**Hand-over after customer visit: SMT pick and place machine**

The customer builds complete SMT lines for LED-lighting and electronics plants. It needs a compact, fast chip mounter to stand between its printers and ovens, and would take 150 a year. Buyers compare machines by placements per square metre. This is a premium product, but price still counts.

What they need:
- **Rate:** 100,000 chips an hour, over two shifts a day.
- **Parts:** from 0201 (metric) chips to 5 mm square and 3 mm high, placed within 0.04 mm.
- **Boards:** 50 x 50 to 510 x 450 mm, usually 1.6 mm thick. Transfer height is 900 mm (SMEMA). Only 3 mm along each carried edge is free of parts.
- **Feeding:** at least 50 part types at once, in 8 mm tape on 178 mm reels. The plants keep their electric feeders. These stand at 12 mm pitch, seat on a 22 mm plate edge with a 4 mm slot and a 4 mm pin hole, pick 128 mm above that seat, and draw 3 W each at 24 V.
- **Changeover:** one person swaps feeders in whole sets, made ready away from the line. Floors are uneven by up to 2 mm.
- **Space:** at most 1,200 mm along the line and 2,500 mm deep with feeders in place. At most 2,000 kg.
- **Supply:** three-phase 200 V, 2.1 kVA, and air at 0.5 MPa.
- **Safety:** EN 60204-1. Nobody may reach moving parts while it runs, including when feeders are out.

Our shop is that of any machine builder: turning, milling, grinding, sheet metal, welding and paint. Foundries, moulders, gear cutters, heat treaters, board assemblers and motion suppliers are within reach.

The designer's answer:

## What the rate and the parts ask

Two heads of 20 nozzles have 40 / 100,000 h = 1.44 s for a round of 20 picks and 20 placements. At half that rate each spindle still makes 50,000 / 40 x 2 = 2,500 strokes an hour, about 10 million in 4,000 hours. Spindles must therefore be hard and their bushes replaceable.

## Fitting two heads into 1,200 mm

| Option | Result |
|---|---|
| Board on a moving table | A 510 mm board sweeps 1,020 mm; two 85 mm walls make 1,190 mm, with no room for infeed. It also shakes placed parts. |
| Feeders at front and rear | Each side needs about 316 + 730 mm; with a 450 mm board that is 2,542 mm. Too deep. |
| **Two beams side by side, all feeders in front** | 1,060 x 2,211 mm over feet and trolleys. Chosen. |

Both beams share the rails under two cross members. Each head travels 509 mm in X, together 790 mm, with 228 mm in common. In Y the working nozzle runs from 399 to 1,195 mm behind the front; picks lie at 410 and the widest board ends at 1,180.

## The head: upright turret, known price

A straight row of 20 nozzles at feeder pitch is 228 mm long. To bring its far nozzle over the outermost feeder, at x 386, the row would reach x 614; the side frame stands at 467. A turret fits.

A tilted turret needs only a short stroke, but its spindles need angled gearing. I choose an upright one: one spur sun gear (module 0.4, 120 teeth) turns all spindles through 18-tooth pinions. Nozzles sit on a 27.6 mm radius, 8.6 mm apart, against 8.0 mm pinions. The pinions are 23 mm long and stay in mesh over the stroke. A sprung second sun ring takes up backlash.

The price is stroke. The part camera's prism passes between the raised parts and the board, so the tips wait at 915 mm, 13 mm above the clamped board and 15 mm above the pick.

Each spindle has its own vacuum port. A still distributor in the turret's bore joins the working one to the head valve and the other nineteen to holding vacuum. One valve and one sensor serve the head.

## Forces on the axes

Masses and inertias are estimates: 31 kg in X, 8 kg in Y.

| Axis | Needs | Has |
|---|---|---|
| X | 31 kg x 30 m/s² = 930 N | two linear motors, 1,100 N peak |
| Y | 8 x 30 = 240 N | 350 N peak |
| Turret | 18° in 20 ms: 3,140 rad/s² x 0.00065 kg m² = 2.0 N m | 3.6 N m peak, direct |
| Nozzle spin | 3,140 x 0.00017 = 0.5 N m at the sun | 1.5 N m peak, direct |
| Z | 15 mm in 20 ms at 1.2 m/s: 0.36 kg x 160 m/s² + 6.5 N of spindle spring = 64 N, and about 39 N on average (r.m.s.). The controller holds each stroke to this: 16 ms would take 0.36 x 340 + 6.5 = 129 N and about 60 N r.m.s., above the rating, and a stronger motor brings a heavier rotor. | 2π x 0.095 N m / 12 mm x 0.9 = 45 N rated, 134 N peak |
| Tape cutter | V edge in 1 mm paper tape: 2 x 7.2 mm² x about 30 MPa = 430 N | 2 x 804 mm² x 0.5 MPa = 800 N |

Heat in X and Y is open: 12 mm steps take 40 ms, with 48 ms of strokes and dwell between. A run of them asks 930 x √(40 / 88) = 630 N r.m.s. in X and 160 N in Y; rated are 400 and 120 N. Larger motors or slower steps must be worked out.

The head hangs about 135 mm below the Y rails, so acceleration along Y loads each size 15 block with 240 x 0.135 / 0.1 / 2 = 160 N, and along X, across rails 76 mm apart, with 210 N. Both are light for blocks rated at about 10 kN; the motor's magnetic pull is still to be added. X runs on four size 20 blocks a beam. A cross member, 150 x 70 mm over 954 mm, sags 405 x 954³ / (48 x 210,000 x 4.29 million) = 0.008 mm under its share of both beams, with both heads at the pick line.

The turret shaft runs in a preloaded pair of angular contact bearings. The nozzle yields 2 mm against a spring, pressing parts with 1.0 to 2.3 N.

## Boards and feeders

Belts carry the board at 900 mm. The front rail is fixed; two lead screws move the rear one from 50 to 450 mm. Air-lifted tables raise four support pins on magnets; set to suit the board, they press it against 3 mm lips.

With fixed feeder banks the line would stand while feeders are swapped one by one, so each set of 28 rolls in on a trolley. Its milled bank floats: guides in the machine lift it off the trolley by ramps, hold it under a lip, and a pin locks it. The trolley may stand 3 mm high or low. A fixture on the left pillar holds tapes during loading.

## How the pieces are made

| Pieces | Material | Process and what it asks |
|---|---|---|
| Side frames, bed, floor | S235, 12 to 40 mm | Cut, welded, stress-relieved; gantry and conveyor pads milled afterwards in one set-up |
| Cross members | S235 bar | Milled; one face carries rail, magnets and scale |
| Beams, 300 a year | A356 | Sand cast: 2° draft, 9 mm walls at the rim, ribs under the bolts; rail seats milled |
| Saddles, carriages, decks, banks | 6061 | Milled |
| Turrets | 7075 | Turned, reamed, honed; bushes finished in place, for 0.005 mm of play |
| Spindles, 6,000 a year | 420 stainless | Turned, hobbed, hardened, ground |
| Sun sleeves and rings | 16MnCr5 | Hobbed, case-hardened, ground |
| Nozzles; holders | 303; phosphor bronze | Turned; shanks ground and bores honed, for 0.005 mm of play |
| Dock guides; blades | C45; O1 | Milled; hardened and ground |
| Covers | DC01, 2 mm | Laser-cut, folded, painted |
| Trolleys | S235, DC01 | Cut, folded, welded |

A cast base would need large patterns for 150 machines a year; welded plate doesn't. Guides, motors, encoders, cylinders, cameras, belts, fans and ceramic tips are bought.

## Lines to a moving head

Seven lines serve each head: two motor cables, encoders, 24 V with bus, camera link, vacuum and blow-off air. They lie in two layers in an X chain and a Y chain. The X chain bends at 49 mm, eight times its 6 mm motor cables. Its lower run stands 25 mm above the beams, so the other beam passes beneath.

## Building and servicing

Weld and mill the base; fit docks and cutters; slide in the conveyor; fit the electrics; lower the finished gantry onto its pads; then covers, roof and trolleys. For service the monitor swings aside and the hood swings up 90°. Nozzles come off by a quarter turn. To change a spindle, the turret must first come out of the head, which means breaking the bond between the air tubes and the head's cap; the spindle then lifts out once its holder is unscrewed. Since spindles wear, a joint that can be undone must replace this bond.

## Check against the brief

| Target | Verdict |
|---|---|
| 100,000 chips an hour | **Missed.** Two 20 ms strokes, a 20 ms index and 8 ms dwell make 68 ms; 40 of these, and two trips of 0.29 s between the feeders and the middle of a 250 mm wide board (445 mm at 2 m/s and 30 m/s²), make 3.3 s, or about 44,000 at best. Any step of more than 3 mm between parts outlasts the 20 ms index and costs more time. A tilted turret alone won't reach the full rate: with no stroke at all, 40 x 28 ms + 0.58 s = 1.7 s still gives only 85,000. On 2.34 m² of floor, 44,000 is 19,000 per m², not 43,000. Will the buyer take 44,000, or must the head be designed anew? |
| Two shifts | Wear life to be tested |
| 0.04 mm | **At risk, to be tested.** With 0.03 mm of play over 9 mm of guide, a tip could rock 0.045 mm if its V seat doesn't hold it, and the same play in the spindle's bushes would add about 0.046 mm with the tip at the board. Nozzles and spindles therefore have 0.005 mm of play, a sixth, which costs more. That leaves 0.0075 + 0.0076 = 0.015 mm to either side, so a part could still shift 0.03 mm between camera and board. Only 0.01 mm remains for gantry, cameras and turret bearings, and these bearings sit only 15 mm apart, 160 mm above the tips. The whole is still to be tested, new and worn. |
| Part range | Sizes met, with little room: the camera's prism passes 0.5 mm below a held 3 mm part, 0.5 mm above a placed one and 0.35 mm above the screws of the rail lips. A 0.45 g ceramic part on the 0.6 mm bore is held by 0.017 N at 0.6 bar, enough for about 8 m/s² sideways and 28 m/s² upwards, so gantry, turret and Z must all slow down for it. |
| Boards | Height, free edge and largest size met. **Missed** for 50 mm boards: the belts carry to 470 mm from the middle but the feet reach 530, so these boards drop in the gap of at least 60 mm to the next machine until the belts run on through side tunnels. Boards under 1.6 mm stay loose, as the pins stop 0.4 mm above the belts and the lips sit at 2 mm; they need longer pins. Belts 4 mm wide would reach 4.7 mm in and their pulleys 6 mm, under parts on the lower side; so the belts are 2 mm wide and end at 2.5 mm, and lips, strips and pulleys end at 3 mm. Apart from the support pins, all that reaches further stays at least 4 mm below the board: the heads of strip screws and idler studs, and the hexagon shaft that crosses under it. The slim belts' grip and wear are to be tested. On a centred board longer than 228 mm, a part needed at both ends must stand in one of the ten innermost feeders, which both heads reach, or be loaded on both trolleys. |
| 50 part types | Met: 56 in 8 mm tape. The bank has the feeders' 12 mm pitch, 22 mm edge, 4 mm slot and pin hole, and 128 mm to the pick; their plug and latch are to be tried. Parts wider than about 4 mm come in 12 mm tape, whose wider feeders take two places each. |
| Set exchange, 2 mm floors | Floors met: 3 mm either way. For one person **at risk**, to be tested: the push up the ramps may reach 440 N x (0.4 + 0.15) / (1 - 0.4 x 0.15) = 260 N. That exceeds the 200 N or so usual for starting a load by hand, so the ramps must be longer: 30 mm instead of 15 gives 160 N. |
| 1,200 x 2,500 mm; 2,000 kg | Met: 1,060 x 2,211 mm; 1,760 kg |
| 2.1 kVA | To be tested. The 24 V loads (18.8 A) and pump take 650 W before losses, leaving at most 1,450 W for the servos. |
| Air at 0.5 MPa | Met for cutter force |
| EN 60204-1 | To be assessed. Isolator, stop button, hood switch and dock contacts are provided. |
| No reach to moving parts | **Missed.** A hand fits through the board openings at the sides, 160 mm high, and through the gap of about 50 mm between front flap and feeders. With feeders out of a docked trolley this gap is 170 mm, and nothing stops the machine. Under the feeders an arm also reaches the tape cutters, through their slots in the bed. All three need guards before release: low tunnels at the sides, within the 1,200 mm, with the belts running on through them so that 50 mm boards don't drop, and an interlocked cover from flap down to the trolley's reel box, so that pulling a feeder stops the machine. To be worked out are how belts, rails and the conveyor's motor reach into the tunnels, and how the cover closes round the tapes and the trolley's handles yet opens for a set exchange. How far a hand still reaches through the tunnels is to be checked. |
| Price | Not costed |

The end stoppers must also be proven: a beam at 1.5 m/s brings 31 x 1.5² / 2 = 35 J.

The model still lacks the side tunnels, the interlocked cover, the longer dock ramps, longer pins for thin boards, and a joint between air tubes and cap that can be undone.

design.py (build123d, millimetres) builds the pieces and their assembly, and ends with product, the parts list, where each made piece names the folder of its shop programs. Its other words: bodies: what moves as one, the first standing still; joins: how the copies of a body hold; joints: a tree, each at 0 in the pose drawn; stops: copies that meet at the end of a range; couples: gears, screws, belts and cables; followers: pushed along until they touch; springs: their two ends; cables: drawn only; order: each copy with the way it comes from, and how far; show: about six seconds of the product at work; slings: cloth or cord fast to two bodies; yearly: how many are made in a year; spec: the ratings, loads, sizes and flows of such a product; drives: what moves each axis; tools: tool points with their payload; tolerances: datums, sizes and fits that matter, by piece. Part 1 of 5:

FILE: design.py
from collections import defaultdict, namedtuple
from math import acos, cos, degrees, dist, pi, radians, sin, tan

from build123d import *

# x runs with the boards, y from the pillars' front face to the rear, z up from the floor.

X, Y, Z = Vector(1, 0, 0), Vector(0, 1, 0), Vector(0, 0, 1)
ADD, CUT = Mode.ADD, Mode.SUBTRACT
# A row of screws: the points under their heads, the way they point, and the thickness that they clamp.
Screws = namedtuple("Screws", "size length points way grip standard", defaults=["ISO4762"])
# A row of dowels: the points where they cross the joint, and the way into the piece that grips them.
Dowels = namedtuple("Dowels", "size length points way")


def pair(half, middle=0):
    return (middle - half, middle + half)


def row(count, pitch, middle=0):
    return [middle + pitch * (n - (count - 1) / 2) for n in range(count)]


def grid(xs, ys, zs):
    return [(x, y, z) for x in xs for y in ys for z in zs]


def polar(radius, angle):
    return (radius * cos(radians(angle)), radius * sin(radians(angle)))


def mid(span):
    return (span[0] + span[1]) / 2


# ================================================================ Sizes
ALU, ALU7075, S235, DC01, C45 = "aluminium 6061-T6", "aluminium 7075-T6", "mild steel S235", "steel DC01", "steel C45"
SS303, SS304, SS420, CRMO, CASE_STEEL = "stainless steel 303", "stainless steel 304", "stainless steel 420", "alloy steel 42CrMo4", "case-hardening steel 16MnCr5"
PITCH = {3: 0.5, 4: 0.7, 5: 0.8, 6: 1, 8: 1.25, 10: 1.5, 12: 1.75, 20: 2.5}
CLEAR = {3: 3.4, 4: 4.5, 5: 5.5, 6: 6.6, 8: 9, 12: 13.5}
COARSE = {4: 4.8, 5: 5.8}  # ISO 273, for long rows of screws
COUNTERBORE = {3: 6.5, 4: 8, 5: 10, 6: 11, 12: 20}
CAP_HEAD = {3: (5.5, 2.5), 4: (7, 3), 5: (8.5, 4), 6: (10, 5), 8: (13, 6), 12: (18, 10)}  # ISO 4762: across, key
BUTTON, BUTTON_HEAD = "ISO7380", {3: (5.7, 1.65, 2), 4: (7.6, 2.2, 2.5), 5: (9.5, 2.75, 3), 6: (10.5, 3.3, 4)}  # across, high, key
LEAD_IN, GLUE_PLAY, SKIN, BOARD_T = 0.4, 0.04, 2, 1.6
SEAT_FIT = 0.01  # the turret's bearing seats are ground to M7
TRANSFER_Z = 900  # SMEMA board transfer height

# ---------------------------------------------------------------- Head, about its turret's axis
NOZZLES, SPIN_MODULE, SUN_TEETH, PINION_TEETH, BACKLASH = 20, 0.4, 120, 18, 0.02
NOZZLE_R = SPIN_MODULE * (SUN_TEETH + PINION_TEETH) / 2  # all spindles stand parallel to the sun; the front one does the work
STATIONS = [360 / NOZZLES * n for n in range(NOZZLES)]
TIP_Z, Z_STROKE, CUSHION = 915, 16, 2
# Zirconia tips, bore and face: for 0201 and 0402 chips, for 0603 and 1005, and from 1608 to 5 mm square (metric codes).
TIPS, TIP_SHANK, TIP_LENGTH = {"Fine tip": (0.1, 0.25), "Chip tip": (0.25, 0.5), "Wide tip": (0.6, 1)}, 1.6, 5.5
TIP_SET = ["Chip tip"] * 12 + ["Fine tip"] * 6 + ["Wide tip"] * 2
NOZZLE_Z, NOZZLE_DISC, DISC_D, NOSE_D, NOZZLE_D, NOZZLE_BORE, SLIDE_PLAY = (918, 933), (921, 922), 7, 3, 3, 1.2, 0.005
LUG_Z, LUG_W, LUG_R, SEAT_ANGLE, SEAT_HALF, WINDOW_FLOOR = (926, 927.2), 1.2, 2.6, 25, 1.3, 0.8  # bayonet: a quarter turn lifts the lug out of its V seat
HOLDER_Z, HOLDER_D, HOLDER_FLATS, HOLDER_SPIGOT, POCKET_TOP = (NOZZLE_DISC[1] + CUSHION, 941), 6.5, 5.5, 4, 939
CUSHION_SPRING = {"wire": 0.3, "outer": 2.8, "active_coils": 7, "free_length": 7.5, "fitted_length": POCKET_TOP - NOZZLE_Z[1]}  # 1.0 N on touching, 2.3 N at its end
TURRET_Z, TURRET_D, BUSH_D, BUSH_LENGTH = (HOLDER_Z[1], 979), 68, 7, 9
SPINDLE_D, SPINDLE_BORE, SPINDLE_PORT_Z, SPINDLE_PORT_D, PINION_Z, PIP_D, PIP_TOP = 5, 2.5, 968, 1.5, (1011, 1034), 4, 1036
SPINDLE_SPRING = {"wire": 0.6, "outer": 6.6, "active_coils": 20, "free_length": 41, "fitted_length": PINION_Z[0] - TURRET_Z[1]}  # 2.4 N: it lifts the Z slide too
# Each spindle has a port of its own to the turret's bore. The still distributor in that bore joins the working spindle to
# the head valve and its sensor, and the other nineteen to the holding vacuum.
PINTLE_D, PINTLE_Z, PINTLE_PLAY, PORT_Z, PORT_D, PORT_SLOPE, PLACE_PORT_D = 20, (941.5, 968), 0.03, 949, 2, 30, 1.5
GALLERY_D, GALLERY_W, LAND_ANGLE, HOLD_PORT_D = 15, 4, 16, 3
HOLD_TUBE, PLACE_TUBE, TUBE_WALL, TUBE_Z = (6, 2.8), (4, -3.8), 0.5, (958, 1160)  # diameter and y
SHAFT_D, SHAFT_BORE, SHAFT_FLANGE_D, SHAFT_FLANGE_T, SHAFT_PILOT, SHAFT_NECK_D, SHAFT_TOP = 20, 14, 44, 5, 4, 23, 1138
RACE_D, RACE_W, RACE_SPLIT, WEB_D, SPACER_D, SHORT_SPACER = 32, 7, 23.8, 29, 23, 8  # bearings 6804 in the sleeve, 71804 in the deck
RACE_SEAT = RACE_D - SEAT_FIT
SLEEVE, SLEEVE_D, SUN_FACE, COLLAR_D, SUN_FOOT = (1008.5, 1066), 36, 3, 39, 1014.5
SUN_Z = (SUN_FOOT, SUN_FOOT + SUN_FACE)
RING_Z = (SUN_FOOT - SUN_FACE, SUN_FOOT)  # the sun's second half, which four springs turn against the pinions' other flanks
SCISSOR_R, SCISSOR_SLACK, SCISSOR_POCKET, SCISSOR_ANGLES = 21, 0.6, (2.4, 1.05, 0.55), (0, 90, 180, 270)  # pocket: wide, deep, corner
SCISSOR_SPRING = {"wire": 0.3, "outer": 2, "active_coils": 9, "free_length": 8, "fitted_length": 6}
DECK, DECK_HALF, STATOR_D, STATOR_STEP_D, AIR_GAP = (1044, 1143), 42, 68, 60, 0.5
SPIN_Z, SPIN_ROTOR_D, INDEX_Z, INDEX_ROTOR_D = (1046, 1059), 46, (1104, 1122), 40  # both motors drive directly
RACE_ZS = (SLEEVE[0], SLEEVE[1] - RACE_W, SLEEVE[1] + SHORT_SPACER, SLEEVE[1] + 2 * SHORT_SPACER + RACE_W)
SPIN_SCALE, INDEX_SCALE, LOCK_NUT_Z, LOCK_NUT_D = (45, (SPIN_Z[1], SLEEVE[1])), (40, (INDEX_Z[1], 1131)), (1131, 1137), 32
READER_D, SPIN_READER_Z, INDEX_READER_Z, READER_END, READER_NUT = 8, 1064.5, 1127.5, 52, (13, 4)  # nut: flats, high
LEAD_HOLES, LEAD_HOLE_D = [(14, DECK_HALF, 1066), (14, DECK_HALF, 1100)], 5
CAP_T, CAP_PILOT, CAP_BOSS, FITTING_Z = 4, 3, (22, 1153), (1154, 1172)
HEAD_PLATE_T, HEAD_BACK, HEAD_WALL, HEAD_TOP, CAMERA_PLATE_FOOT = 8, 70, 6, 1197, 1005
HEAD_HALF, HEAD_REAR = DECK_HALF + HEAD_PLATE_T, HEAD_BACK + HEAD_WALL
Z_BRACKET_HALF, Z_RAIL_Y, SHELF_T, SHELF_FRONT, Z_SCREW_Y, Z_SCREW_D, Z_LEAD = 22, -52, 8, -90, -74, 6, 12
Z_RAIL, Z_RAIL_Z, Z_RAIL_PITCH, Z_BLOCK, Z_BLOCK_Z = (9, 6.5), (1050, 1125), 20, (20, 10, 30), 1095  # size 9 guide
FINGER_GAP, FINGER_T, FINGER_W, Z_SLIDE_HALF, Z_SLIDE_Y = 0.4, 6, 6, 12, (-84, Z_RAIL_Y - Z_BLOCK[1])
Z_SLIDE_Z, Z_NUT, Z_SERVO, Z_SCREW_END = (PIP_TOP + FINGER_GAP, 1114), (12, 14, 10, 8), (26, 50, 16), 1086  # nut: body, long, thread, long
PRISM_Z, CAMERA_HALF, CAMERA_TOP, PART_CAMERA_Y, MARK_CAMERA_Z = (905.5, 911.5), 15, 1040, 40, (935, 975)
HEAD_BOARD, HEAD_BOARD_Z, STANDOFF = (80, 110), 1112, 8
HEAD_SOCKETS = {"supply": (-20, 34), "valve": (18, 34), "part camera": (-15, 47), "mark camera": (15, 47)}
VALVE = ((-14, 14), (HEAD_BACK - 18, HEAD_BACK), (1158, 1188))
SHAFT_SCREWS = Screws(3, 12, [(*polar(17, a), TURRET_Z[1] + SHAFT_FLANGE_T) for a in (45, 135, 225, 315)], -Z, SHAFT_FLANGE_T)
SHAFT_DOWEL = Dowels(3, 10, [(17, 0, TURRET_Z[1])], -Z)
CAP_SCREWS = Screws(3, 10, grid(pair(30), pair(30), [DECK[1] + CAP_T]), -Z, CAP_T)
CAP_DOWEL = Dowels(3, 8, [(0, 38, DECK[1])], -Z)
DECK_SCREWS = [Screws(4, 16, [(side * HEAD_HALF, y, z) for y, z in ((-30, 1056), (30, 1056), (-30, 1126), (30, 1126))], -side * X, HEAD_PLATE_T) for side in (-1, 1)]
DECK_DOWELS = [Dowels(4, 12, grid([side * DECK_HALF], pair(30), [1088]), -side * X) for side in (-1, 1)]
HANG_SCREWS = [Screws(4, 16, grid([side * HEAD_HALF], pair(30), [1187]), -side * X, HEAD_PLATE_T) for side in (-1, 1)]
HANG_DOWELS = [Dowels(4, 12, grid([side * HEAD_HALF - side * HEAD_PLATE_T], pair(16), [1187]), -side * X) for side in (-1, 1)]
Z_BRACKET_SCREWS = Screws(4, 16, grid(pair(16), [Z_RAIL_Y], (1068, 1122)), Y, -DECK_HALF - Z_RAIL_Y)
Z_BRACKET_DOWELS = Dowels(4, 12, grid(pair(16), [-DECK_HALF], [1088]), Y)
Z_RAIL_SCREWS = Screws(3, 8, grid([0], [Z_RAIL_Y - 3], row(4, Z_RAIL_PITCH, mid(Z_RAIL_Z))), Y, 3)
Z_STOPS = [(7.5, Z_RAIL_Y, Z_BLOCK_Z + Z_BLOCK[2] / 2 + 2.75), (7.5, Z_RAIL_Y, Z_BLOCK_Z - Z_BLOCK[2] / 2 - 2.75 - Z_STROKE)]
Z_SLIDE_SCREWS = Screws(3, 25, grid(pair(7.5), [Z_SLIDE_Y[0]], pair(5, Z_BLOCK_Z)), Y, Z_SLIDE_Y[1] - Z_SLIDE_Y[0])
Z_SERVO_SCREWS = Screws(3, 12, [(d, Z_SCREW_Y + d, DECK[1] - SHELF_T) for d in pair(10)], Z, SHELF_T)
BACK_SCREWS = Screws(3, 12, grid(pair(HEAD_HALF - HEAD_PLATE_T / 2), [HEAD_REAR], (1052, 1186)), -Y, HEAD_WALL)
BACK_DOWELS = [Dowels(3, 10, [(side * (HEAD_HALF - HEAD_PLATE_T / 2), HEAD_BACK, 1110)], -Y) for side in (-1, 1)]
PART_CAMERA_SCREWS = Screws(3, 12, grid(pair(9), [HEAD_REAR], [1014]), -Y, HEAD_WALL)
PART_CAMERA_DOWELS = Dowels(3, 10, grid(pair(9), [HEAD_BACK], [1032]), Y)
MARK_CAMERA_X = 32
MARK_CAMERA_SCREWS = Screws(3, 12, grid(pair(8, MARK_CAMERA_X), [HEAD_BACK], [1014]), Y, HEAD_WALL)
MARK_CAMERA_DOWELS = Dowels(3, 10, grid(pair(8, MARK_CAMERA_X), [HEAD_REAR], [1032]), -Y)
VALVE_SCREWS = Screws(3, 12, grid(pair(8), [HEAD_REAR], [1178]), -Y, HEAD_WALL)


def board_holes(size):
    return [(x, y) for x in pair(size[0] / 2 - 5) for y in pair(size[1] / 2 - 5)]


def board_posts(size, place):
    """The studs of a board's four standoffs, and the screws that go into these."""
    return [moved(Screws(3, 6, [(x, y, z) for x, y in board_holes(size)], -Z, grip), place) for z, grip in ((-STANDOFF, 0), (BOARD_T, BOARD_T))]


HEAD_BOARD_PLACE = Plane((0, HEAD_REAR + STANDOFF, HEAD_BOARD_Z), x_dir=-X, z_dir=Y).location

# ---------------------------------------------------------------- Gantry
GANTRY_Y, MEMBER_SPAN, PICK_Y = 825, 600, 410
MEMBER_YS = pair(MEMBER_SPAN / 2, GANTRY_Y)
MEMBER_HALF, MEMBER_W, MEMBER_Z, MEMBER_BOLT_X = 496, 150, (1366, 1436), 477
RAIL_SEAT, RAIL_PITCH, TRACK_PITCH, MAGNET_GAP, SCALE_W, SCALE_T = 2, 60, 120, 0.8, 8, 0.3  # each rail is pushed against the flank of a milled seat
X_RAIL, X_RAIL_HALF, X_RAIL_Y, X_BLOCK, X_BLOCK_XS = (20, 17.5), 454, -45, (44, 30, 77), pair(52.5)  # size 20 guide; block: wide, high, long
X_TRACK, X_TRACK_Y, X_COIL_HALF, X_SCALE_Y, X_DOG_YS = (50, 10, 450), 8, 75, 44, (48, 8)  # track: wide, thick, half its length
X_END, SADDLE_SHIFT, SADDLE_HALF, SADDLE_T = 395, 40, (92, 88), 20
X_BUMPER, Y_BUMPER, BUMPER_SHANK = (25, 17), (20, 35), 8  # across and long; each is struck along its axis
X_RANGE = (-X_END, X_END - 2 * (SADDLE_SHIFT + SADDLE_HALF[0]) - X_BUMPER[1])  # from the side frame to the other beam
SADDLE_BOLT_Y = 78
SADDLE_TOP = MEMBER_Z[0] + RAIL_SEAT - X_BLOCK[1]
BEAM_SIZE, BEAM_WALL, BEAM_FLOOR, BEAM_DRAFT, BEAM_RIB = (110, 1020, 80), 9, 16, 2, 16
BEAM_TOP = SADDLE_TOP - SADDLE_T
BEAM_FOOT = BEAM_TOP - BEAM_SIZE[2]
BEAM_BOLT_YS = [y for middle in pair(MEMBER_SPAN / 2) for y in pair(SADDLE_BOLT_Y, middle)]
X_CHAIN_Y, Y_CHAIN_Y, JUNCTION_Y = -70, 0, 120
Y_RAIL, Y_RAIL_HALF, Y_RAIL_XS, Y_BLOCK, Y_BLOCK_YS = (15, 15), 495, pair(38), (34, 28, 56), pair(50)  # size 15 guide
Y_TRACK, Y_COIL_HALF, Y_SCALE_X, Y_TRAVEL = (38, 8, 470), 76, -50.5, 398
CARRIAGE_HALF, CARRIAGE_WING, CARRIAGE_RIB = (58, 80), (100, 50), (12, 20)
CARRIAGE_TOP = BEAM_FOOT + RAIL_SEAT - Y_BLOCK[1]
HEAD_XS = {"left": -349.5, "right": 349.5}
HEAD_YS = {"left": 860 + NOZZLE_R, "right": PICK_Y + NOZZLE_R}
CHAIN, CHAIN_WALL, CHAIN_TAB, Y_CHAIN_X, Y_CHAIN_TOP, Y_CHAIN_RUN, X_CHAIN_START, X_CHAIN_RUN = (36, 20), 2, 22, 79, 1312, 470, -62, 500
CHAIN_ARM_HALF, CHAIN_ARM_T, X_CHAIN_RISER = 45, 5, (12, 25)  # riser: long, high; it lifts the lower run over the other beam
CHAIN_ARM_TOP = MEMBER_Z[1] + CHAIN_ARM_T
X_CHAIN_Z = (BEAM_TOP + X_CHAIN_RISER[1], CHAIN_ARM_TOP + CHAIN[1])
STOP_BRACKET_HALF, STOP_BRACKET_FOOT, STOP_BRACKET_T, STOP_BRACKET_DROP = 25, (490, 10), 12, 46  # foot: its inner end, thick
STOP_BRACKET_FACE = Y_TRAVEL + CARRIAGE_HALF[1] + Y_BUMPER[1]
JUNCTION = (pair(45), pair(25, JUNCTION_Y), (BEAM_TOP, BEAM_TOP + 36))
HEAD_PLUG = ((60, 98), (-46, -14), (HEAD_TOP - 30, HEAD_TOP))
MEMBER_BOLTS = Screws(12, 70, grid(pair(MEMBER_BOLT_X), pair(50), [MEMBER_Z[1] - 17]), -Z, MEMBER_Z[1] - MEMBER_Z[0] - 17)
MEMBER_DOWELS = Dowels(10, 30, grid(pair(MEMBER_BOLT_X), [0], [MEMBER_Z[0]]), -Z)
X_RAIL_SCREWS = Screws(5, 16, grid(row(15, RAIL_PITCH), [X_RAIL_Y], [MEMBER_Z[0] + RAIL_SEAT - 9]), Z, 9)
X_TRACK_SCREWS = Screws(5, 12, [(x, X_TRACK_Y + 17 * (-1) ** n, MEMBER_Z[0] - 4) for n, x in enumerate(row(8, TRACK_PITCH))], Z, 4)
X_DOGS = [Screws(6, BUMPER_SHANK, [(side * SADDLE_HALF[0], y, mid((BEAM_TOP, SADDLE_TOP)))], -side * X, 0) for side, y in zip((1, -1), X_DOG_YS)]  # the two beams' dogs pass each other
X_BLOCK_SCREWS = Screws(5, 20, grid([x + d for x in X_BLOCK_XS for d in pair(18)], pair(16, X_RAIL_Y), [BEAM_TOP + 6]), Z, SADDLE_T - 6)
X_COIL_SCREWS = Screws(5, 20, grid(pair(64), pair(16, X_TRACK_Y), [BEAM_TOP + 6]), Z, SADDLE_T - 6)
X_READER_SCREWS = Screws(3, 20, grid(pair(12, 40), [X_SCALE_Y], [BEAM_TOP + 6]), Z, SADDLE_T - 6)
SADDLE_SCREWS = Screws(6, 30, grid(pair(SADDLE_SHIFT), BEAM_BOLT_YS, [SADDLE_TOP]), -Z, SADDLE_T)
SADDLE_DOWELS = Dowels(6, 20, grid([0], BEAM_BOLT_YS, [BEAM_TOP]), -Z)
SADDLE_PINS = grid(pair(SADDLE_SHIFT), pair(SADDLE_BOLT_Y), [BEAM_TOP])
Y_RAIL_SCREWS = Screws(4, 16, grid(Y_RAIL_XS, row(17, RAIL_PITCH), [BEAM_FOOT + RAIL_SEAT - 9.5]), Z, 9.5)
Y_TRACK_SCREWS = Screws(4, 10, [(12 * (-1) ** n, y, BEAM_FOOT - 3) for n, y in enumerate(row(8, TRACK_PITCH))], Z, 3)
Y_STOPPER = Screws(6, BUMPER_SHANK, [(0, STOP_BRACKET_FACE, mid((HEAD_TOP, CARRIAGE_TOP)))], Y, 0)
STOP_BRACKET_SCREWS = Screws(6, 20, grid(pair(18), [STOP_BRACKET_FOOT[0] + 7], [BEAM_FOOT - STOP_BRACKET_FOOT[1]]), Z, STOP_BRACKET_FOOT[1])
Y_BLOCK_SCREWS = Screws(4, 16, grid([x + d for x in Y_RAIL_XS for d in pair(13)], [y + d for y in Y_BLOCK_YS for d in pair(13)], [HEAD_TOP + 4.5]), Z, CARRIAGE_TOP - HEAD_TOP - 4.5)
Y_COIL_SCREWS = Screws(4, 16, grid(pair(9), pair(68), [HEAD_TOP + 4.5]), Z, CARRIAGE_TOP - HEAD_TOP - 4.5)
Y_READER_SCREWS = Screws(3, 16, grid([Y_SCALE_X - 1], pair(10), [HEAD_TOP + 4.5]), Z, CARRIAGE_TOP - HEAD_TOP - 4.5)
HEAD_PLUG_SCREWS = Screws(4, 20, grid(pair(11, Y_CHAIN_X), [mid(HEAD_PLUG[1])], [CARRIAGE_TOP]), -Z, CARRIAGE_TOP - HEAD_TOP)
Y_CHAIN_SCREWS = (Screws(4, 10, grid((20, 40), [Y_CHAIN_Y], [BEAM_TOP + CHAIN_WALL]), -Z, CHAIN_WALL),
                  Screws(4, 10, grid(pair(14, Y_CHAIN_X), [CHAIN_TAB / 2], [CARRIAGE_TOP + CHAIN_WALL]), -Z, CHAIN_WALL))
X_CHAIN_SCREWS = (Screws(4, 6, grid([X_CHAIN_START + CHAIN_TAB + 10], pair(24, X_CHAIN_Y), [CHAIN_ARM_TOP + CHAIN_WALL]), -Z, CHAIN_WALL),
                  Screws(4, 10, grid((-6, 6), [X_CHAIN_Y], [BEAM_TOP + CHAIN_WALL]), -Z, CHAIN_WALL))
JUNCTION_SCREWS = Screws(4, 12, grid(pair(39), [JUNCTION_Y], [BEAM_TOP + 4]), -Z, 4)
CHAIN_ARM_SCREWS = Screws(6, 16, grid(pair(30), [0], [CHAIN_ARM_TOP]), -Z, CHAIN_ARM_T)
ROOF_FOOT_SCREWS = Screws(4, 10, grid(pair(398), [0], [MEMBER_Z[1] + SKIN]), -Z, SKIN, BUTTON)

# ---------------------------------------------------------------- Body
WIDTH, DEPTH, HEIGHT, WALL_Z, WALL_T, CORNER_R = 998, 1895, 1530, (92, 1440), 85, 45
OUTER, INNER = WIDTH / 2, WIDTH / 2 - WALL_T
SEAM_YS, SEAM_Z, SEAM = (203, DEPTH - 203), 1101, 1
BOARD_OPENING, DARK_PLATE, PEEP_YS, PEEP_Z, PEEP_D = ((720, 1322), (790, 950)), ((828, 1176), (587, 685)), (745, 1247), 464, 40
FOOT_X, FOOT_YS, FOOT_D = 465, (145, 1590), 130
SKID_YS, SKID_Z = ((385, 425), (760, 925), (1125, 1170)), 68
FRONT_CHEEK_SCREWS = [(185, z) for z in (110, 541, 749, 787, 1009, 1228)]
REAR_CHEEK_SCREWS = [(1710, z) for z in (110, 550, 753, 836, 1080, 1228, 1328)]
UPPER_PANEL_SCREWS = [(322, 1388), (931, 1388), (1659, 1388), (247, 1228), (636, 1228), (1260, 1228), (944, 1136)]
LOWER_PANEL_SCREWS = [*[(y, 1085) for y in (247, 657, 1019, 1378, 1649)], *[(y, z) for y in (221, 820, 1349) for z in (527, 548)], (1674, 527)]

# ---------------------------------------------------------------- Welded base, stress-relieved at 600 C before its pads are milled
FRAME_T, FRAME_Y, FRAME_TOP = 30, (165, 1730), 1402
FRAME_X = (OUTER - SKIN - FRAME_T, OUTER - SKIN)
FRAME_WINDOWS = [((260, 780), (160, 660)), ((1390, 1650), (160, 660)), ((650, 1345), (750, 1040)), ((270, 570), (800, 1040))]
SEAT_PAD, BED_PAD, PAD_SIZE, PAD_FOOT_Y = (40, 35), ((335, 465), (690, 1262), 15), (60, 240, 25), 35
BED_Z, BED_FRONT, BACK_Y, FLOOR_T, BULKHEAD_Y = (700, 740), 470, 1780, 12, (560, 576)
FLOOR_TOP, PAD_TOP = WALL_Z[0] + FLOOR_T, BED_Z[1] + BED_PAD[2]
LOOM_HOLE, GLAND_POINTS, GLAND_D = ((-200, 200), (1400, 1640)), [(-330, 1700, FLOOR_TOP), (330, 1700, FLOOR_TOP)], 20
X_STOPPERS = {side: Screws(6, BUMPER_SHANK, grid([side * FRAME_X[0]], [GANTRY_Y + y for y in BEAM_BOLT_YS[::3]], [BEAM_FOOT + 18]), side * X, 0) for side in (-1, 1)}
EARTH_SCREW = Screws(6, 10, [(-110, 1640, FLOOR_TOP)], -Z, 0)  # on a bare spot

# ---------------------------------------------------------------- Docks and tape cutters, about a trolley's middle
TROLLEY_XS = dict(zip(("left", "right"), pair(447 / 2)))
BANK_HALF, BANK_Y, BANK_Z, GUIDE_PLAY = 186, (130, 465), (750, 772), 0.1
GUIDE_X, GUIDE_Y, GUIDE_TOP, LOCK_X, LOCK_PIN_D, LOCK_NOSE_D, LOCK_STROKE = (170, 206), (210, 650), 782, 178.5, 8, 12, 12
LEDGE_X, LEDGE_RAMP, GUIDE_LIP = 175, (15, 6), (25, 57, 8)  # ramp: long, high; lip: half its flat, half its length, the rise of its ends
GUIDE_BOLT_X, GUIDE_TAP_YS = 196, pair(88, mid(GUIDE_Y))
BLADE_HALF, BLADE_T, BLADE_BEVEL, BLADE_RAKE, FIXED_BLADE_Y, MOVING_BLADE_Y, CUT_STROKE, BLADE_GAP = 168, 6, 60, 4, (474, 504), (522, 570), 32, 0.03
BLADE_TOP = BED_Z[1] + BLADE_T + BLADE_GAP
TAPE_SLOT, CHUTE_HALF, CHUTE_PATH = (pair(170), (500, 550)), 175, [(430, 250), (BULKHEAD_Y[0], 600), (BULKHEAD_Y[0], 680)]
CHUTE_MOUTH, CHUTE_FUNNEL, CHUTE_SIDE = 130, 200, 30  # half the outlet, the length that narrows to it, and the height of its sides
CUTTER_CASE, CUTTER_PLATE = (pair(62), (580, 640), (BED_Z[1], 784)), (pair(50), (546, 580), (BLADE_TOP + BLADE_T, 776))
DOCK_PLUG, DOCK_SOCKET = (pair(52), (422, 450), (715, BANK_Z[0])), (pair(68), (450, BED_FRONT), (705, 735))
CUP_D, CUP_H, CUP_FLOOR = 44, 48, 3
GUIDE_SCREWS = Screws(6, 50, grid([GUIDE_BOLT_X], (492, 545), [GUIDE_TOP - 6.5]), -Z, GUIDE_TOP - BED_Z[1] - 6.5)
FIXED_BLADE_SCREWS = Screws(5, 16, grid(row(3, 140), [484], [BED_Z[1] + BLADE_T]), -Z, BLADE_T)
MOVING_BLADE_SCREWS = Screws(5, 16, grid(pair(38), [558], [BLADE_TOP]), Z, BLADE_T, BUTTON)
CUTTER_SCREWS = Screws(6, 20, grid(pair(55), pair(18, mid(CUTTER_CASE[1])), [BED_Z[1] + 8]), -Z, 8)
CHUTE_SCREWS = Screws(4, 10, grid(pair(130), [BULKHEAD_Y[0] - SKIN], [655]), Y, SKIN, BUTTON)
DOCK_SOCKET_SCREWS = Screws(4, 12, grid(pair(62), [BED_FRONT - 4], [mid(DOCK_SOCKET[2])]), Y, 4)
CUP_SCREWS = Screws(4, 10, grid(pair(TROLLEY_XS["right"] - GUIDE_BOLT_X), [GUIDE_TAP_YS[1]], [GUIDE_TOP + CUP_FLOOR]), -Z, CUP_FLOOR)

# ---------------------------------------------------------------- Conveyor
FRONT_RAIL_Y, BOARD_WIDTH, BOARD_WIDTHS, RAIL_T, RAIL_HALF, RAIL_Z = 730, 250, (50, 450), 8, 492, (790, 850, TRANSFER_Z + 2)
PULLEY_X, PULLEY_D, BELT_T, BELT_Y, HEX_AF, HEX_PLAY, JOURNAL_D = 470, 24, 1, (0.5, 2.5), 10, 0.1, 5
PULLEY_Z, PULLEY_RACE = TRANSFER_Z - BELT_T - PULLEY_D / 2, (15, 17.9, 24, 5)  # bearing 6802: bore, split, outside, wide
STRIP_T, STRIP_Z, STRIP_HALF, LIP_T, LIP_REACH, LIP_HALF = 3, (888, TRANSFER_Z - BELT_T), 450, 1.5, 3, 260  # strips, pulleys and lips all end within the board's free edge
WAY_Z, WAY_X, WAY_D, WAY_BUSH, LEAD_X, LEAD_D, LEAD_PITCH, LEAD_NUT, COLLAR = 830, 395, 12, (21, (-6, 24), 32, 6), 432, 8, 2, (18, 12, 14, RAIL_T), (22, 10)  # bush: body, its span, flange, thick
STAND_T, STAND_YS, STAND_FOOT = 20, (FRONT_RAIL_Y - RAIL_T - 20, 1230), 15
NEMA, NEMA_HOLES, NEMA_PILOT, NEMA_LONG, NEMA_SHAFT = 42, 31, 22, 40, 24  # NEMA 17
MOTOR_FACE = STAND_YS[1] + STAND_T
TABLE_XS, TABLE_Y, TABLE_SIZE, TABLE_LIFT, PIN_Y, PIN_XS = pair(130), 955, (250, 426, 6), 22, FRONT_RAIL_Y + 25, pair(70)
LIFT_CASE, LIFT_PLATE = (pair(62), pair(30, TABLE_Y), (BED_Z[1], 778)), (pair(46), pair(30, TABLE_Y), (778, 788))
TABLE_TOP = LIFT_PLATE[2][1] + TABLE_SIZE[2]
SENSOR_XS, SENSOR = row(3, 300), (pair(20), (FRONT_RAIL_Y, FRONT_RAIL_Y + 14), (853, 869))
STAND_SCREWS = Screws(6, 25, grid((-367, -349), [STAND_T / 2], [PAD_TOP + STAND_FOOT]), -Z, STAND_FOOT)
RAIL_SCREWS = Screws(4, 20, grid((-450, -400, 400, 450), [0], [802]), -Y, RAIL_T)
BUSH_SCREWS = Screws(4, 12, [(*polar(WAY_BUSH[2] / 2, a), WAY_BUSH[3]) for a in (45, 135, 225, 315)], -Z, WAY_BUSH[3])
ROD_SCREW = Screws(6, 16, [(-WAY_X, STAND_T / 2, WAY_Z + WAY_D / 2 + 16)], -Z, 0, "ISO4026")
STRIP_SCREWS = Screws(3, 10, grid(row(4, 280), [STRIP_T], [893]), -Y, STRIP_T, BUTTON)
LIP_SCREWS = Screws(3, 6, grid(row(3, 230), [-RAIL_T / 2], [RAIL_Z[2] + LIP_T]), -Z, LIP_T, BUTTON)
SENSOR_SCREWS = Screws(3, 10, grid(pair(15), [FRONT_RAIL_Y + 3], [mid(SENSOR[2])]), -Y, 3)
STEPPER_SCREWS = Screws(3, 25, grid(pair(NEMA_HOLES / 2), [-STAND_T], pair(NEMA_HOLES / 2)), Y, STAND_T)
HEX_SCREW = Screws(3, 4, [(-PULLEY_X, MOTOR_FACE - 14, PULLEY_Z + 6)], -Z, 0, "ISO4026")
LIFT_SCREWS = Screws(6, 20, grid(pair(55), pair(18, TABLE_Y), [BED_Z[1] + 8]), -Z, 8)
TABLE_SCREWS = Screws(5, 12, grid(pair(38), pair(20, TABLE_Y), [TABLE_TOP]), -Z, TABLE_SIZE[2], BUTTON)

# ---------------------------------------------------------------- Electrics and air
RACK_Y, RACK_T, RACK_HALF, RACK_TOP, RACK_FOOT = 1500, 3, 385, 660, 60
RACK_UNITS = {  # the x of each copy, wide, deep, and its heights
    "Servo amplifier": ((-250, 10), 240, 150, (450, 640)), "Stepper driver": ((260,), 130, 40, (540, 640)), "Power supply": ((-280,), 180, 110, (260, 380)),
    "Mains filter": ((-110,), 120, 70, (280, 380)), "Breaker": ((10,), 90, 75, (280, 380)), "Contactor": ((110, 195), 75, 85, (280, 380)), "Safety relay": ((290,), 70, 110, (280, 380))}
FLOOR_UNITS = {"Controller": ((-400, -80), (1170, 1420), (FLOOR_TOP, 200)), "Vacuum pump": ((80, 380), (1220, 1400), (FLOOR_TOP, 290))}
SERVICE_X, SERVICE_Y, SERVICE_TOP = (20, 280), 1690, 250
AIR_UNIT = ((30, 270), (SERVICE_Y + RACK_T, SERVICE_Y + 70), (140, 240))
IO_BOARD = (140, 90)
IO_SOCKETS = {"supply": (-44, 34), "branch": (-8, 34), "fans": (22, 35), "sensors": (46, 35), "valves": (-38, -36), "tower": (-12, -36), "bus": (12, -36), "feeder bus": (36, -36)}
RACK_BOARD_PLACE = Plane((260, RACK_Y + RACK_T + STANDOFF, 460), x_dir=-X, z_dir=Y).location
RACK_SCREWS = Screws(6, 12, grid(row(3, 320), [RACK_Y + 35], [FLOOR_TOP + RACK_T]), -Z, RACK_T)
SERVICE_SCREWS = Screws(6, 12, grid(pair(100, mid(SERVICE_X)), [SERVICE_Y + 35], [FLOOR_TOP + RACK_T]), -Z, RACK_T)
AIR_UNIT_SCREWS = Screws(4, 8, grid(pair(114, mid(AIR_UNIT[0])), [SERVICE_Y + RACK_T + 3], [mid(AIR_UNIT[2])]), -Y, 3)
DOOR_SCREWS = Screws(4, 10, grid(pair(160), [BACK_Y + SKIN], (WALL_Z[0] + FLOOR_T / 2, BED_Z[0] + 10)), -Y, SKIN, BUTTON)
DOOR_XS = pair(INNER / 2 - 0.5)
REAR_COVER_SCREWS = Screws(4, 10, grid(row(3, 360), [BACK_Y + SKIN], [BED_Z[1] - 10]), -Y, SKIN, BUTTON)

# ---------------------------------------------------------------- Covers
KNEE_Z, FRONT_CUT, REAR_CUT, STEP_Z, LEG_X, LEG_Y = 364, 72, 110, 764, 445, 160
BAND_X, RECESS_Z, RECESS_Y = (INNER + SKIN, OUTER - SKIN), (830, 921), 45
HOOD_Y, HOOD_HALF, HOOD_Z, HOOD_OPENING, PANE_T, PANE_FOOT, HOOD_OPEN = 113, 410, (1128, 1361), (385, (1165, 1282), 90), 3, 1154, -90
FLAP_PATH, FLAP_SLOT = [(HOOD_Y - SKIN, PANE_FOOT - SEAM), (HOOD_Y - SKIN, 1122), (244, 945)], ((62, 400), (956, 961))
HINGE_AT, HINGE_XS, HINGE_LEAF, HINGE_D = (HOOD_Y - 1, 1366.5), pair(300), (70, 30, 4), 9  # leaf: long, wide, thick
BOW_HALF, BOW_Z, BOW_REACH = 100, (1126, 1148), 38
ROOF_HALF, ROOF_BROW, ROOF_Y, ROOF_FLANGE, ROOF_FOOT = INNER - SKIN, 1372, (320, 1250), 30, (300, 1230)
FAN_XS, FAN_Y, FAN_SIZE, FAN_T, FAN_BORE, FILTER = pair(260), 660, 120, 25, 112, (pair(60), pair(150), 12)
TOWER_AT, POLE_D, LAMP_D, LAMP_FOOT, LAMP_Z, LAMP_H, TOWER_TOP = (378, 835, HEIGHT), 22, 62, 1748, 1786, 38, 1910
MONITOR, SCREEN, SWIVEL_AT, SWIVEL_Z, SWIVEL_D, SWIVEL_OPEN = ((42, 400), (-62, -22), (1243, 1521)), (306, 232), (424, -14), (1300, 1390), 16, 90
PANEL_HOLE_D, STOP_AT, ISOLATOR_AT, STOP_STROKE = 22, (mid(BAND_X), 0, 980), (mid(BAND_X), RECESS_Y, 877), 4
MONITOR_LEAD = (INNER, 45, 1285)
HOOD_SWITCH = ((-INNER, -INNER + 16), (HOOD_Y + SKIN, HOOD_Y + 27), (1180, 1250))
FIXTURE_X, FIXTURE_Z, FIXTURE_T, ARM_X, ARM_END, ARM_Z, ARM_GROOVE, CHEEK_T, PADDLE = (-485, -418), (828, 966), 10, (-473, -428), -235, (878, 905), 3, 5, (26, (-250, -238), (805, 852))
CENTRE_HALF, CENTRE_PATH = 44, [(355, GUIDE_TOP + SKIN), (320, GUIDE_TOP + SKIN), (320, 895), (130, 895, 6), (130, 790)]
ROOF_SIDE_SCREWS = [Screws(4, 6, grid([side * INNER], (352, 946), [HEIGHT - 18]), -side * X, SKIN, BUTTON) for side in (-1, 1)]
ROOF_TAIL_SCREWS = Screws(4, 6, grid(row(3, 360), [ROOF_Y[1] + 20], [WALL_Z[1] + SKIN]), -Z, SKIN, BUTTON)
FAN_SCREWS = Screws(4, 16, grid(pair(52.5), pair(112.5, FAN_Y), [HEIGHT + 6]), -Z, 6 + SKIN, BUTTON)
PANE_SCREWS = Screws(4, 6, grid(row(5, 198), [HOOD_Y - PANE_T], [1354]), Y, PANE_T, BUTTON)
HINGE_STUDS = [Screws(4, 12, grid(pair(24), [HOOD_Y], [HINGE_AT[1] + side * 22]), Y, SKIN + HINGE_LEAF[2]) for side in (1, -1)]  # flush clinch studs
CLINCH_M5 = (6.4, 0.9, 8.7, 2)  # clinch nut: shank, long, body, high
FLAP_SCREWS = Screws(3, 4, grid(row(4, 260), [HOOD_Y + SKIN], [mid(BOW_Z) + 4]), -Y, SKIN, BUTTON)
BOW_SCREWS = Screws(5, 12, grid(pair(BOW_HALF - 12), [HOOD_Y + SKIN], [mid(BOW_Z)]), -Y, 2 * SKIN, BUTTON)
HOOD_SWITCH_SCREWS = Screws(4, 20, grid([HOOD_SWITCH[0][1]], [mid(HOOD_SWITCH[1])], pair(25, mid(HOOD_SWITCH[2]))), -X, 16, BUTTON)
SWIVEL_SCREWS = Screws(5, 10, grid([SWIVEL_AT[0] + 2], [-4], pair(32, mid(SWIVEL_Z))), Y, 4, BUTTON)
VESA_SCREWS = Screws(4, 10, grid(pair(37.5, mid(MONITOR[0])), [MONITOR[1][1] + 5], pair(37.5, mid(MONITOR[2]))), -Y, 5)  # VESA 75
FIXTURE_SCREWS = Screws(5, 16, grid((-475, -430), [-FIXTURE_T], (FIXTURE_Z[0] + 12, FIXTURE_Z[1] - 12)), Y, FIXTURE_T, BUTTON)
ARM_SCREWS = Screws(5, 16, grid(pair(12, mid(ARM_X)), [-5.5], [mid(ARM_Z)]), -Y, FIXTURE_T - 5.5)
ARM_END_SCREWS = Screws(3, 6, grid((-450, -434), [ARM_END], [mid(ARM_Z)]), Y, 0, BUTTON)
ARM_CHEEK_SCREWS = Screws(4, 12, grid([ARM_X[0] - CHEEK_T], (-45, -110), [mid(ARM_Z) - 3]), X, CHEEK_T)
PADDLE_SCREWS = Screws(4, 12, grid([ARM_X[0] - CHEEK_T], [mid(PADDLE[1])], pair(10, mid(PADDLE[2]))), X, CHEEK_T)
PADDLE_FACE_SCREWS = Screws(3, 4, grid([ARM_X[0] + PADDLE[0] - 5], [PADDLE[1][0]], pair(18, mid(PADDLE[2]))), Y, 0, BUTTON)
CENTRE_SCREWS = Screws(4, 8, grid(pair(TROLLEY_XS["right"] - GUIDE_BOLT_X), [GUIDE_TAP_YS[0]], [GUIDE_TOP + SKIN]), -Z, SKIN, BUTTON)

# ---------------------------------------------------------------- Trolley, about its middle
RUNNER_SECTION, RUNNER_TOP, RUNNER_X, RUNNER_Y, REAR_LEG_X, REAR_LEG_Y = (60, 40, 3), 135, 160, (-275, 90), 150, (90, 440)
RUNNER_FOOT = RUNNER_TOP - RUNNER_SECTION[1]
CASTORS, WHEEL_D, WHEEL_W, CASTOR_TRAIL = ((RUNNER_X, -235), (REAR_LEG_X, 390)), 75, 28, 25
TROLLEY_T, SIDE_X, COLUMN_Y, BOX_TOP, PULL_OUT = 3, 170, (150, 295), 415, 800
RUNNER_CAP_T, POST_X, POST_Y, POST_D, POST_Z, POST_TOP = 5, 181, -298, 36, (111, 195), 229
UPRIGHT_X, UPRIGHT_Y, UPRIGHT_TOP = 204, (-112, -32), 512
HANDLE_D, HANDLE_WALL, HANDLE_BEND, HANDLE_PATH, HANDLE_BOLT_ZS, GRIP = 22, 2, 50, [(-55, 345), (-55, 450), (-222, 757), (-172, 884)], (365, 405), (26, 105, 21.3)  # grip: across, long, and its bore before it is stretched on
HANDLE_X = UPRIGHT_X - TROLLEY_T - HANDLE_D / 2
TRAY_FLOOR, TRAY_HALVES, BIN_T, BIN_HALVES, BIN_TOP, BIN_Y, PULL, PULL_Z = 62, (74, 112, 168), 1.5, (68, 143), 219, (-264, 470), (114, 36), 188
REEL_FLOOR_Z, REEL_FLOOR_Y, REEL_LIP, ROD_D, TOP_ROD_D, REEL_Y, ROD_Z, ROD_SPAN = 232, (-265, -35), 16, 10, 8, -145, 250, 110
RODS, TOP_ROD, TOP_ROD_X = [(-245, 259), *[(y, ROD_Z) for y in pair(ROD_SPAN / 2, REEL_Y)]], (-245, 401), (-169, 166)
REEL_D, REEL_W, TAPE_W, TAPE_T, TAPE_END = 178, 10.6, 8, 1, (-45, 707)  # EIA-481 reel of 8 mm tape
REEL_Z = ROD_Z + (((REEL_D + ROD_D) / 2) ** 2 - (ROD_SPAN / 2) ** 2) ** 0.5
FEEDER_PITCH, FEEDER_W, DIVIDER_T, COMB_Z, COMB_NOTCH = 12, 11, 1, (375, 400), (3, 15, 8)  # notch: wide, deep, pitch
FEEDER_XS, DIVIDER_XS = row(28, FEEDER_PITCH), row(14, 2 * FEEDER_PITCH, -FEEDER_PITCH)
BEARER_SECTION, BEARER_YS, BANK_DROP = (50, 12), (175, 268), 3  # out of its dock, the bank lies so much lower, on the bearers
BEARER_Z = (BANK_Z[0] - BANK_DROP - BEARER_SECTION[1], BANK_Z[0] - BANK_DROP)
SHOULDER, SHOULDER_HEAD = (8, 20, 11), (13, 5.5, 4)  # ISO 7379: across, long, thread; head: across, high, key
BANK_WALL, BANK_SLOT, BANK_SLOT_END, BANK_PIN_Z, BANK_PIN_D, BANK_CATCH, CATCH_DEPTH = (168.5, 15, 812), (4, 5), 430, 795, 4, (138, 144), 3  # wall: half, thick, top
WALL_FACE = BANK_Y[1] - BANK_WALL[1]
FEEDER_SOCKETS = (pair(BANK_WALL[0]), (WALL_FACE - 10, WALL_FACE), (BANK_Z[1] + 2, 788))
BANK_LEADS = grid(pair(90), [mid(FEEDER_SOCKETS[1])], [BANK_Z[0]])
FEEDER_TAIL, FEEDER_NOSE, FEEDER_TOP = [(86, 743), (24, 682), (-38, 702), (-71, 726), (-75, 763), (-80, 815), (-80, 851), (-66, 877)], (380, 490), 888
BANK_BOARD_PLACE = Plane((0, 352, BANK_Z[0] - STANDOFF), x_dir=X, z_dir=-Z).location
CASTOR_SCREWS = Screws(6, 10, grid(pair(23), pair(28), [RUNNER_FOOT - 3]), Z, 3)
POST_SCREWS = Screws(6, 10, grid(pair(24, POST_X), [RUNNER_Y[0] - RUNNER_CAP_T - 3], (148, 195)), Y, 3, BUTTON)
BIN_STOPS = Screws(4, 6, grid(pair(40), [BIN_Y[0] - 5], [TRAY_FLOOR + SKIN]), -Z, 0)
BANK_SCREWS = Screws(6, SHOULDER[1] + SHOULDER[2], grid(pair(12 * FEEDER_PITCH), BEARER_YS, [BANK_Z[0] - SHOULDER[1]]), Z, SHOULDER[1])
FEEDER_SOCKET_SCREWS = Screws(3, 20, grid(row(3, 13 * FEEDER_PITCH), [BANK_Y[1]], [mid(FEEDER_SOCKETS[2])]), -Y, BANK_WALL[1])
DOCK_PLUG_SCREWS = Screws(4, 12, grid(pair(48), [mid(DOCK_PLUG[1])], [BANK_Z[0] - 4]), Z, 4)


# ================================================================ Features

def block(xs, ys, zs, mode=ADD):
    with Locations((mid(xs), mid(ys), mid(zs))):
        Box(*(abs(span[1] - span[0]) for span in (xs, ys, zs)), mode=mode)


def seats(points, way, offset=0):
    return [Plane(Vector(point) + way * offset, z_dir=way).location for point in points]


def rounds(d, points, way, span, mode=ADD):
    """Cylinders along a way; the span is measured from each point."""
    with Locations(*seats(points, way, mid(span))):
        Cylinder(d / 2, abs(span[1] - span[0]), mode=mode)


def holes(d, points, way, span):
    rounds(d, points, way, span, CUT)


def lead_ins(d, points, way):
    with Locations(*seats(points, way, LEAD_IN / 2)):
        Cone(d / 2 + LEAD_IN, d / 2, LEAD_IN, mode=CUT)


def outline(plane, corners):
    """A sketch through corners (u, v) or (u, v, radius)."""
    with BuildSketch(plane) as sketch:
        Polygon(*[corner[:2] for corner in corners], align=None)
        for corner in [c for c in corners if len(c) > 2 and c[2]]:
            fillet(sketch.vertices().sort_by_distance((*corner[:2], 0))[0], corner[2])
    return sketch.sketch


def oblong(us, vs, radius=0):
    return [(us[0], vs[0], radius), (us[1], vs[0], radius), (us[1], vs[1], radius), (us[0], vs[1], radius)]

def prism(axis, corners, span, mode=ADD):
    """An outline in (y, z), (x, z) or (x, y), drawn out along X, Y or Z."""
    plane, way = {"X": (Plane.YZ.offset(min(span)), X), "Y": (Plane.XZ.offset(-min(span)), Y), "Z": (Plane.XY.offset(min(span)), Z)}[axis]
    extrude(outline(plane, corners), abs(span[1] - span[0]), dir=way, mode=mode)


def turned(profile, at=Location(), mode=ADD):
    """A half section of (diameter, z) corners, turned about the z of a place."""
    revolve(at * outline(Plane.XZ, [(c[0] / 2, *c[1:]) for c in profile]), Axis.Z.located(at), mode=mode)


def stop_key(at, radius, span, swing=0):
    """The key on a pivot's pin; with a swing, the room that the eye leaves round it."""
    arc, start = 40 + abs(swing), min(0, -swing)
    revolve(at * Rot(0, 0, start) * outline(Plane.XZ, oblong((0, radius + 0.1 * bool(swing)), span)), Axis.Z.located(at), arc, mode=CUT if swing else ADD)


def strip(path, thickness, radius=None):
    """The section of a folded sheet that lies left of a path; a corner's third number is its own inner radius."""
    points = [Vector(*corner[:2]) for corner in path]
    lefts = [Z.cross(b - a).normalized() for a, b in zip(points, points[1:])]
    near, far = [], []
    for corner, point, before, after in zip(path, points, [lefts[0], *lefts], [*lefts, lefts[-1]]):
        turn, inner = before.cross(after).Z, corner[2] if len(corner) > 2 else radius or thickness
        other = point + (before + after) * (thickness / (1 + before.dot(after)))
        near.append((point.X, point.Y, (inner + thickness * (turn > 0)) * (abs(turn) > 1e-6)))
        far.append((other.X, other.Y, (inner + thickness * (turn < 0)) * (abs(turn) > 1e-6)))
    return near + far[::-1]


def clearance(*rows, sunk=0, sizes=CLEAR):
    """Through holes for rows of screws, counterbored so deep."""
    for screws in rows:
        holes(sizes[screws.size], screws.points, screws.way, (0, screws.grip))
        if sunk:
            holes(COUNTERBORE[screws.size], screws.points, screws.way, (-sunk, 0))


def tapped(*rows, through=0):
    """Threads for rows of screws: through a wall so thick, or blind with two pitches to spare and two of core hole."""
    for screws in rows:
        pitch = PITCH[screws.size]
        end = screws.grip + through if through else screws.length + 2 * pitch
        holes(screws.size, screws.points, screws.way, (screws.grip, end))
        if not through:
            holes(screws.size - pitch, screws.points, screws.way, (end, end + 2 * pitch))


def reamed(dowels, side=1, through=0):
    """Dowel holes in the piece that grips them (side 1) or slips over them (side -1)."""
    holes(dowels.size, dowels.points, dowels.way * side, (0, through or dowels.length / 2 + 1.5))


def hole_and_slot(dowels):
    """A bought unit slips over two dowels that stand side by side along x."""
    reamed(dowels, -1)
    with BuildSketch(Plane(dowels.points[1], x_dir=X, z_dir=-dowels.way)) as slot:
        SlotOverall(dowels.size + 1, dowels.size)
    extrude(slot.sketch, dowels.length / 2 + 1.5, dir=-dowels.way, mode=CUT)


def moved(screws, place):
    """The same row, seen from the frame in which place stands."""
    return screws._replace(points=[tuple((place * Pos(point)).position) for point in screws.points], way=(Rot(*place.orientation) * Pos(screws.way)).position)


def spur(module, teeth, backlash, z):
    """The sketch of an involute gear at height z, with a tooth along x."""
    pitch = module * teeth / 2
    base, root, tip = pitch * cos(radians(20)), pitch - 1.25 * module, pitch + module

    def half(radius):
        angle = acos(min(1, base / radius))
        return degrees((pi * module / 2 - backlash) / (2 * pitch) + tan(radians(20)) - radians(20) - tan(angle) + angle)
    flank = (root, pitch - module / 4, tip)
    with BuildSketch(Plane.XY.offset(z)) as sketch:
        with BuildLine():
            for angle in [360 / teeth * n for n in range(teeth)]:
                rising, falling = ([polar(radius, angle + side * half(radius)) for radius in flank] for side in (-1, 1))
                ThreePointArc(*rising)
                Line(rising[-1], falling[-1])
                ThreePointArc(*falling[::-1])
                Line(falling[0], polar(root, angle + 360 / teeth - half(root)))
        make_face()
    return sketch.sketch


# ================================================================ Standard parts

def make_screw(standard, size, length):
    tip = [(0, -length), (size - 0.24 * min(size, 5), -length), (size, 0.12 * min(size, 5) - length), (size, 0)]
    if standard == BUTTON:
        across, high, key = BUTTON_HEAD[size]
        head = [(across, 0), (across, 0.15 * high), (0.9 * across, 0.4 * high), (0.45 * across, high)]
    elif standard == "ISO4026":
        high, key, head = 0, size / 2, []
    else:
        (across, key), high = CAP_HEAD[size], size
        head = [(across, 0), (across, high)]
    with BuildPart() as screw:
        turned([*tip, *head, (0, high)])
        with BuildSketch(Plane.XY.offset(high)):
            RegularPolygon(key / 2, 6, major_radius=False)
        extrude(amount=-0.55 * (high or size), mode=CUT)
    return screw.part


def make_dowel(size, length):
    with BuildPart() as dowel:
        rounds(size, [(0, 0, 0)], Z, (0, length))
        chamfer(dowel.edges().filter_by(GeomType.CIRCLE), size / 10)
    return dowel.part


def make_ring(bore, outside, span):
    """A plain ring or tube about z: a bearing's race, a bush, a spacer, a spring's envelope."""
    with BuildPart() as ring:
        turned(oblong((bore, outside), span))
    return ring.part


# ================================================================ Head

def make_tip(name):
    (bore, face), top = TIPS[name], TIP_Z + TIP_LENGTH
    with BuildPart() as tip:
        turned([(bore, TIP_Z), (face, TIP_Z), (TIP_SHANK, TIP_Z + 2), (TIP_SHANK, top), (0.8, top), (0.8, TIP_Z + 2), (bore, TIP_Z + 0.4)])
    return tip.part


def make_nozzle():
    (foot, top), shank, socket = NOZZLE_Z, NOZZLE_D - SLIDE_PLAY, TIP_Z + TIP_LENGTH
    with BuildPart() as nozzle:
        turned([(TIP_SHANK + 0.05, foot), (NOSE_D, foot), (NOSE_D, NOZZLE_DISC[0]), (DISC_D, NOZZLE_DISC[0]), (DISC_D, NOZZLE_DISC[1]), (shank, NOZZLE_DISC[1]),
                (shank, top - 0.2), (shank - 0.4, top), (NOZZLE_BORE, top), (NOZZLE_BORE, socket), (TIP_SHANK + 0.05, socket)])
        with BuildSketch(Plane.XY.offset(LUG_Z[0])):
            Circle(LUG_R)
            Circle(NOZZLE_BORE, mode=CUT)
            Rectangle(LUG_W, LUG_R, align=(Align.CENTER, Align.MAX), mode=Mode.INTERSECT)
        extrude(amount=LUG_Z[1] - LUG_Z[0])
    return nozzle.part


def bayonet_window():
    slope, top, out = tan(radians(SEAT_ANGLE)), LUG_Z[1] + CUSHION + 0.3, -HOLDER_D / 2 - 1
    apex = LUG_Z[0] - slope * LUG_W / 2
    hump = apex + slope * SEAT_HALF
    return [(0, apex, 0.55), (SEAT_HALF, hump, 0.55), (SEAT_HALF, top, 0.55), (out, top), (out, HOLDER_Z[0] - 1), (-SEAT_HALF, HOLDER_Z[0] - 1), (-SEAT_HALF, hump)]


def make_nozzle_holder():
    (foot, top), end = HOLDER_Z, HOLDER_Z[1] + HOLDER_SPIGOT
    with BuildPart() as holder:
        turned([(NOZZLE_D, foot), (HOLDER_D, foot), (HOLDER_D, top), (2.4, top), (2.4, top + 1), (3, top + 1), (3, end), (NOZZLE_BORE, end), (NOZZLE_BORE, POCKET_TOP), (NOZZLE_D, POCKET_TOP)])
        prism("Y", bayonet_window(), (-HOLDER_D, WINDOW_FLOOR), CUT)
        for side in (-1, 1):  # spanner flats
            block((side * HOLDER_FLATS / 2, side * HOLDER_D), pair(HOLDER_D), (top - 4, top), CUT)
    return holder.part


def make_spring(spring):
    return make_ring(spring["outer"] - 2 * spring["wire"], spring["outer"], (0, spring["fitted_length"]))


def make_spindle():
    """Hardened, with its pinion cut on it; it lifts out when its holder is unscrewed."""
    foot, shank = HOLDER_Z[1], SPINDLE_D - SLIDE_PLAY
    with BuildPart() as spindle:
        extrude(spur(SPIN_MODULE, PINION_TEETH, BACKLASH, PINION_Z[0]), PINION_Z[1] - PINION_Z[0])
        rounds(shank, [(0, 0, 0)], Z, (foot, PINION_Z[0]))
        rounds(PIP_D, [(0, 0, 0)], Z, (PINION_Z[1], PIP_TOP))
        holes(SPINDLE_BORE, [(0, 0, 0)], Z, (foot, SPINDLE_PORT_Z + 1))
        holes(3, [(0, 0, foot)], Z, (0, HOLDER_SPIGOT + 1))
        holes(SPINDLE_PORT_D, [(0, 0, SPINDLE_PORT_Z)], Y, pair(SPINDLE_D))
    return spindle.part


def port_line(angle):
    """A port's mouth in the turret's bore, and its end in the room between a spindle's bushes."""
    reach = NOZZLE_R - BUSH_D / 2 + 1
    return Vector(*polar(PINTLE_D / 2, angle - 90), PORT_Z), Vector(*polar(reach, angle - 90), PORT_Z + (reach - PINTLE_D / 2) * tan(radians(PORT_SLOPE)))


def make_turret():
    foot, top = TURRET_Z
    with BuildPart() as turret:
        turned([(PINTLE_D + 2 * LEAD_IN, foot), (TURRET_D, foot), (TURRET_D, top), (PINTLE_D + 2 * LEAD_IN, top), (PINTLE_D, top - LEAD_IN), (PINTLE_D, foot + LEAD_IN)])
        holes(BUSH_D, [(*polar(NOZZLE_R, angle - 90), 0) for angle in STATIONS], Z, TURRET_Z)
        with Locations(*[Plane((mouth + end) / 2, z_dir=end - mouth).location for mouth, end in map(port_line, STATIONS)]):
            Cylinder(PORT_D / 2, dist(*map(tuple, port_line(0))) + 2, mode=CUT)
        tapped(SHAFT_SCREWS)
        reamed(SHAFT_DOWEL)
    return turret.part


def gallery_floor():
    """The waist that the holding gallery leaves on the distributor: a circle, drawn out to the land at the working station."""
    lean = LAND_ANGLE + degrees(acos(GALLERY_D / PINTLE_D))
    return [polar(GALLERY_D / 2, lean - 90), polar(GALLERY_D / 2, -lean - 90), (0, -GALLERY_D / 2 / cos(radians(lean)))]


def make_distributor():
    (foot, top), d = PINTLE_Z, PINTLE_D - PINTLE_PLAY
    with BuildPart() as pintle:
        turned([(0, foot), (d, foot), (d, top - LEAD_IN), (d - 2 * LEAD_IN, top), (0, top)])
        with BuildSketch(Plane.XY.offset(PORT_Z - GALLERY_W / 2)):
            Circle(PINTLE_D)
            Circle(GALLERY_D / 2, mode=CUT)
            Polygon(*gallery_floor(), align=None, mode=CUT)
        extrude(amount=GALLERY_W, mode=CUT)
        for (tube, y), port, way in ((HOLD_TUBE, HOLD_PORT_D, Y), (PLACE_TUBE, PLACE_PORT_D, -Y)):
            holes(tube + 0.05, [(0, y, 0)], Z, (TUBE_Z[0], top))
            holes(tube - 2 * TUBE_WALL, [(0, y, 0)], Z, (PORT_Z - 2, TUBE_Z[0]))
            holes(port, [(0, y, PORT_Z)], way, (0, PINTLE_D))
    return pintle.part


def make_air_tube(tube):
    return make_ring(tube[0] - 2 * TUBE_WALL, tube[0], TUBE_Z)


def make_vacuum_fitting():
    with BuildPart() as fitting:
        prism("Z", oblong(pair(6), pair(9), 4), FITTING_Z)
        for tube, y in (HOLD_TUBE, PLACE_TUBE):
            holes(tube - 0.05, [(0, y, 0)], Z, (FITTING_Z[0], TUBE_Z[1]))  # collet and seal grip the tube
            holes(tube - 2 * TUBE_WALL, [(0, y, 0)], Z, FITTING_Z)
    return fitting.part
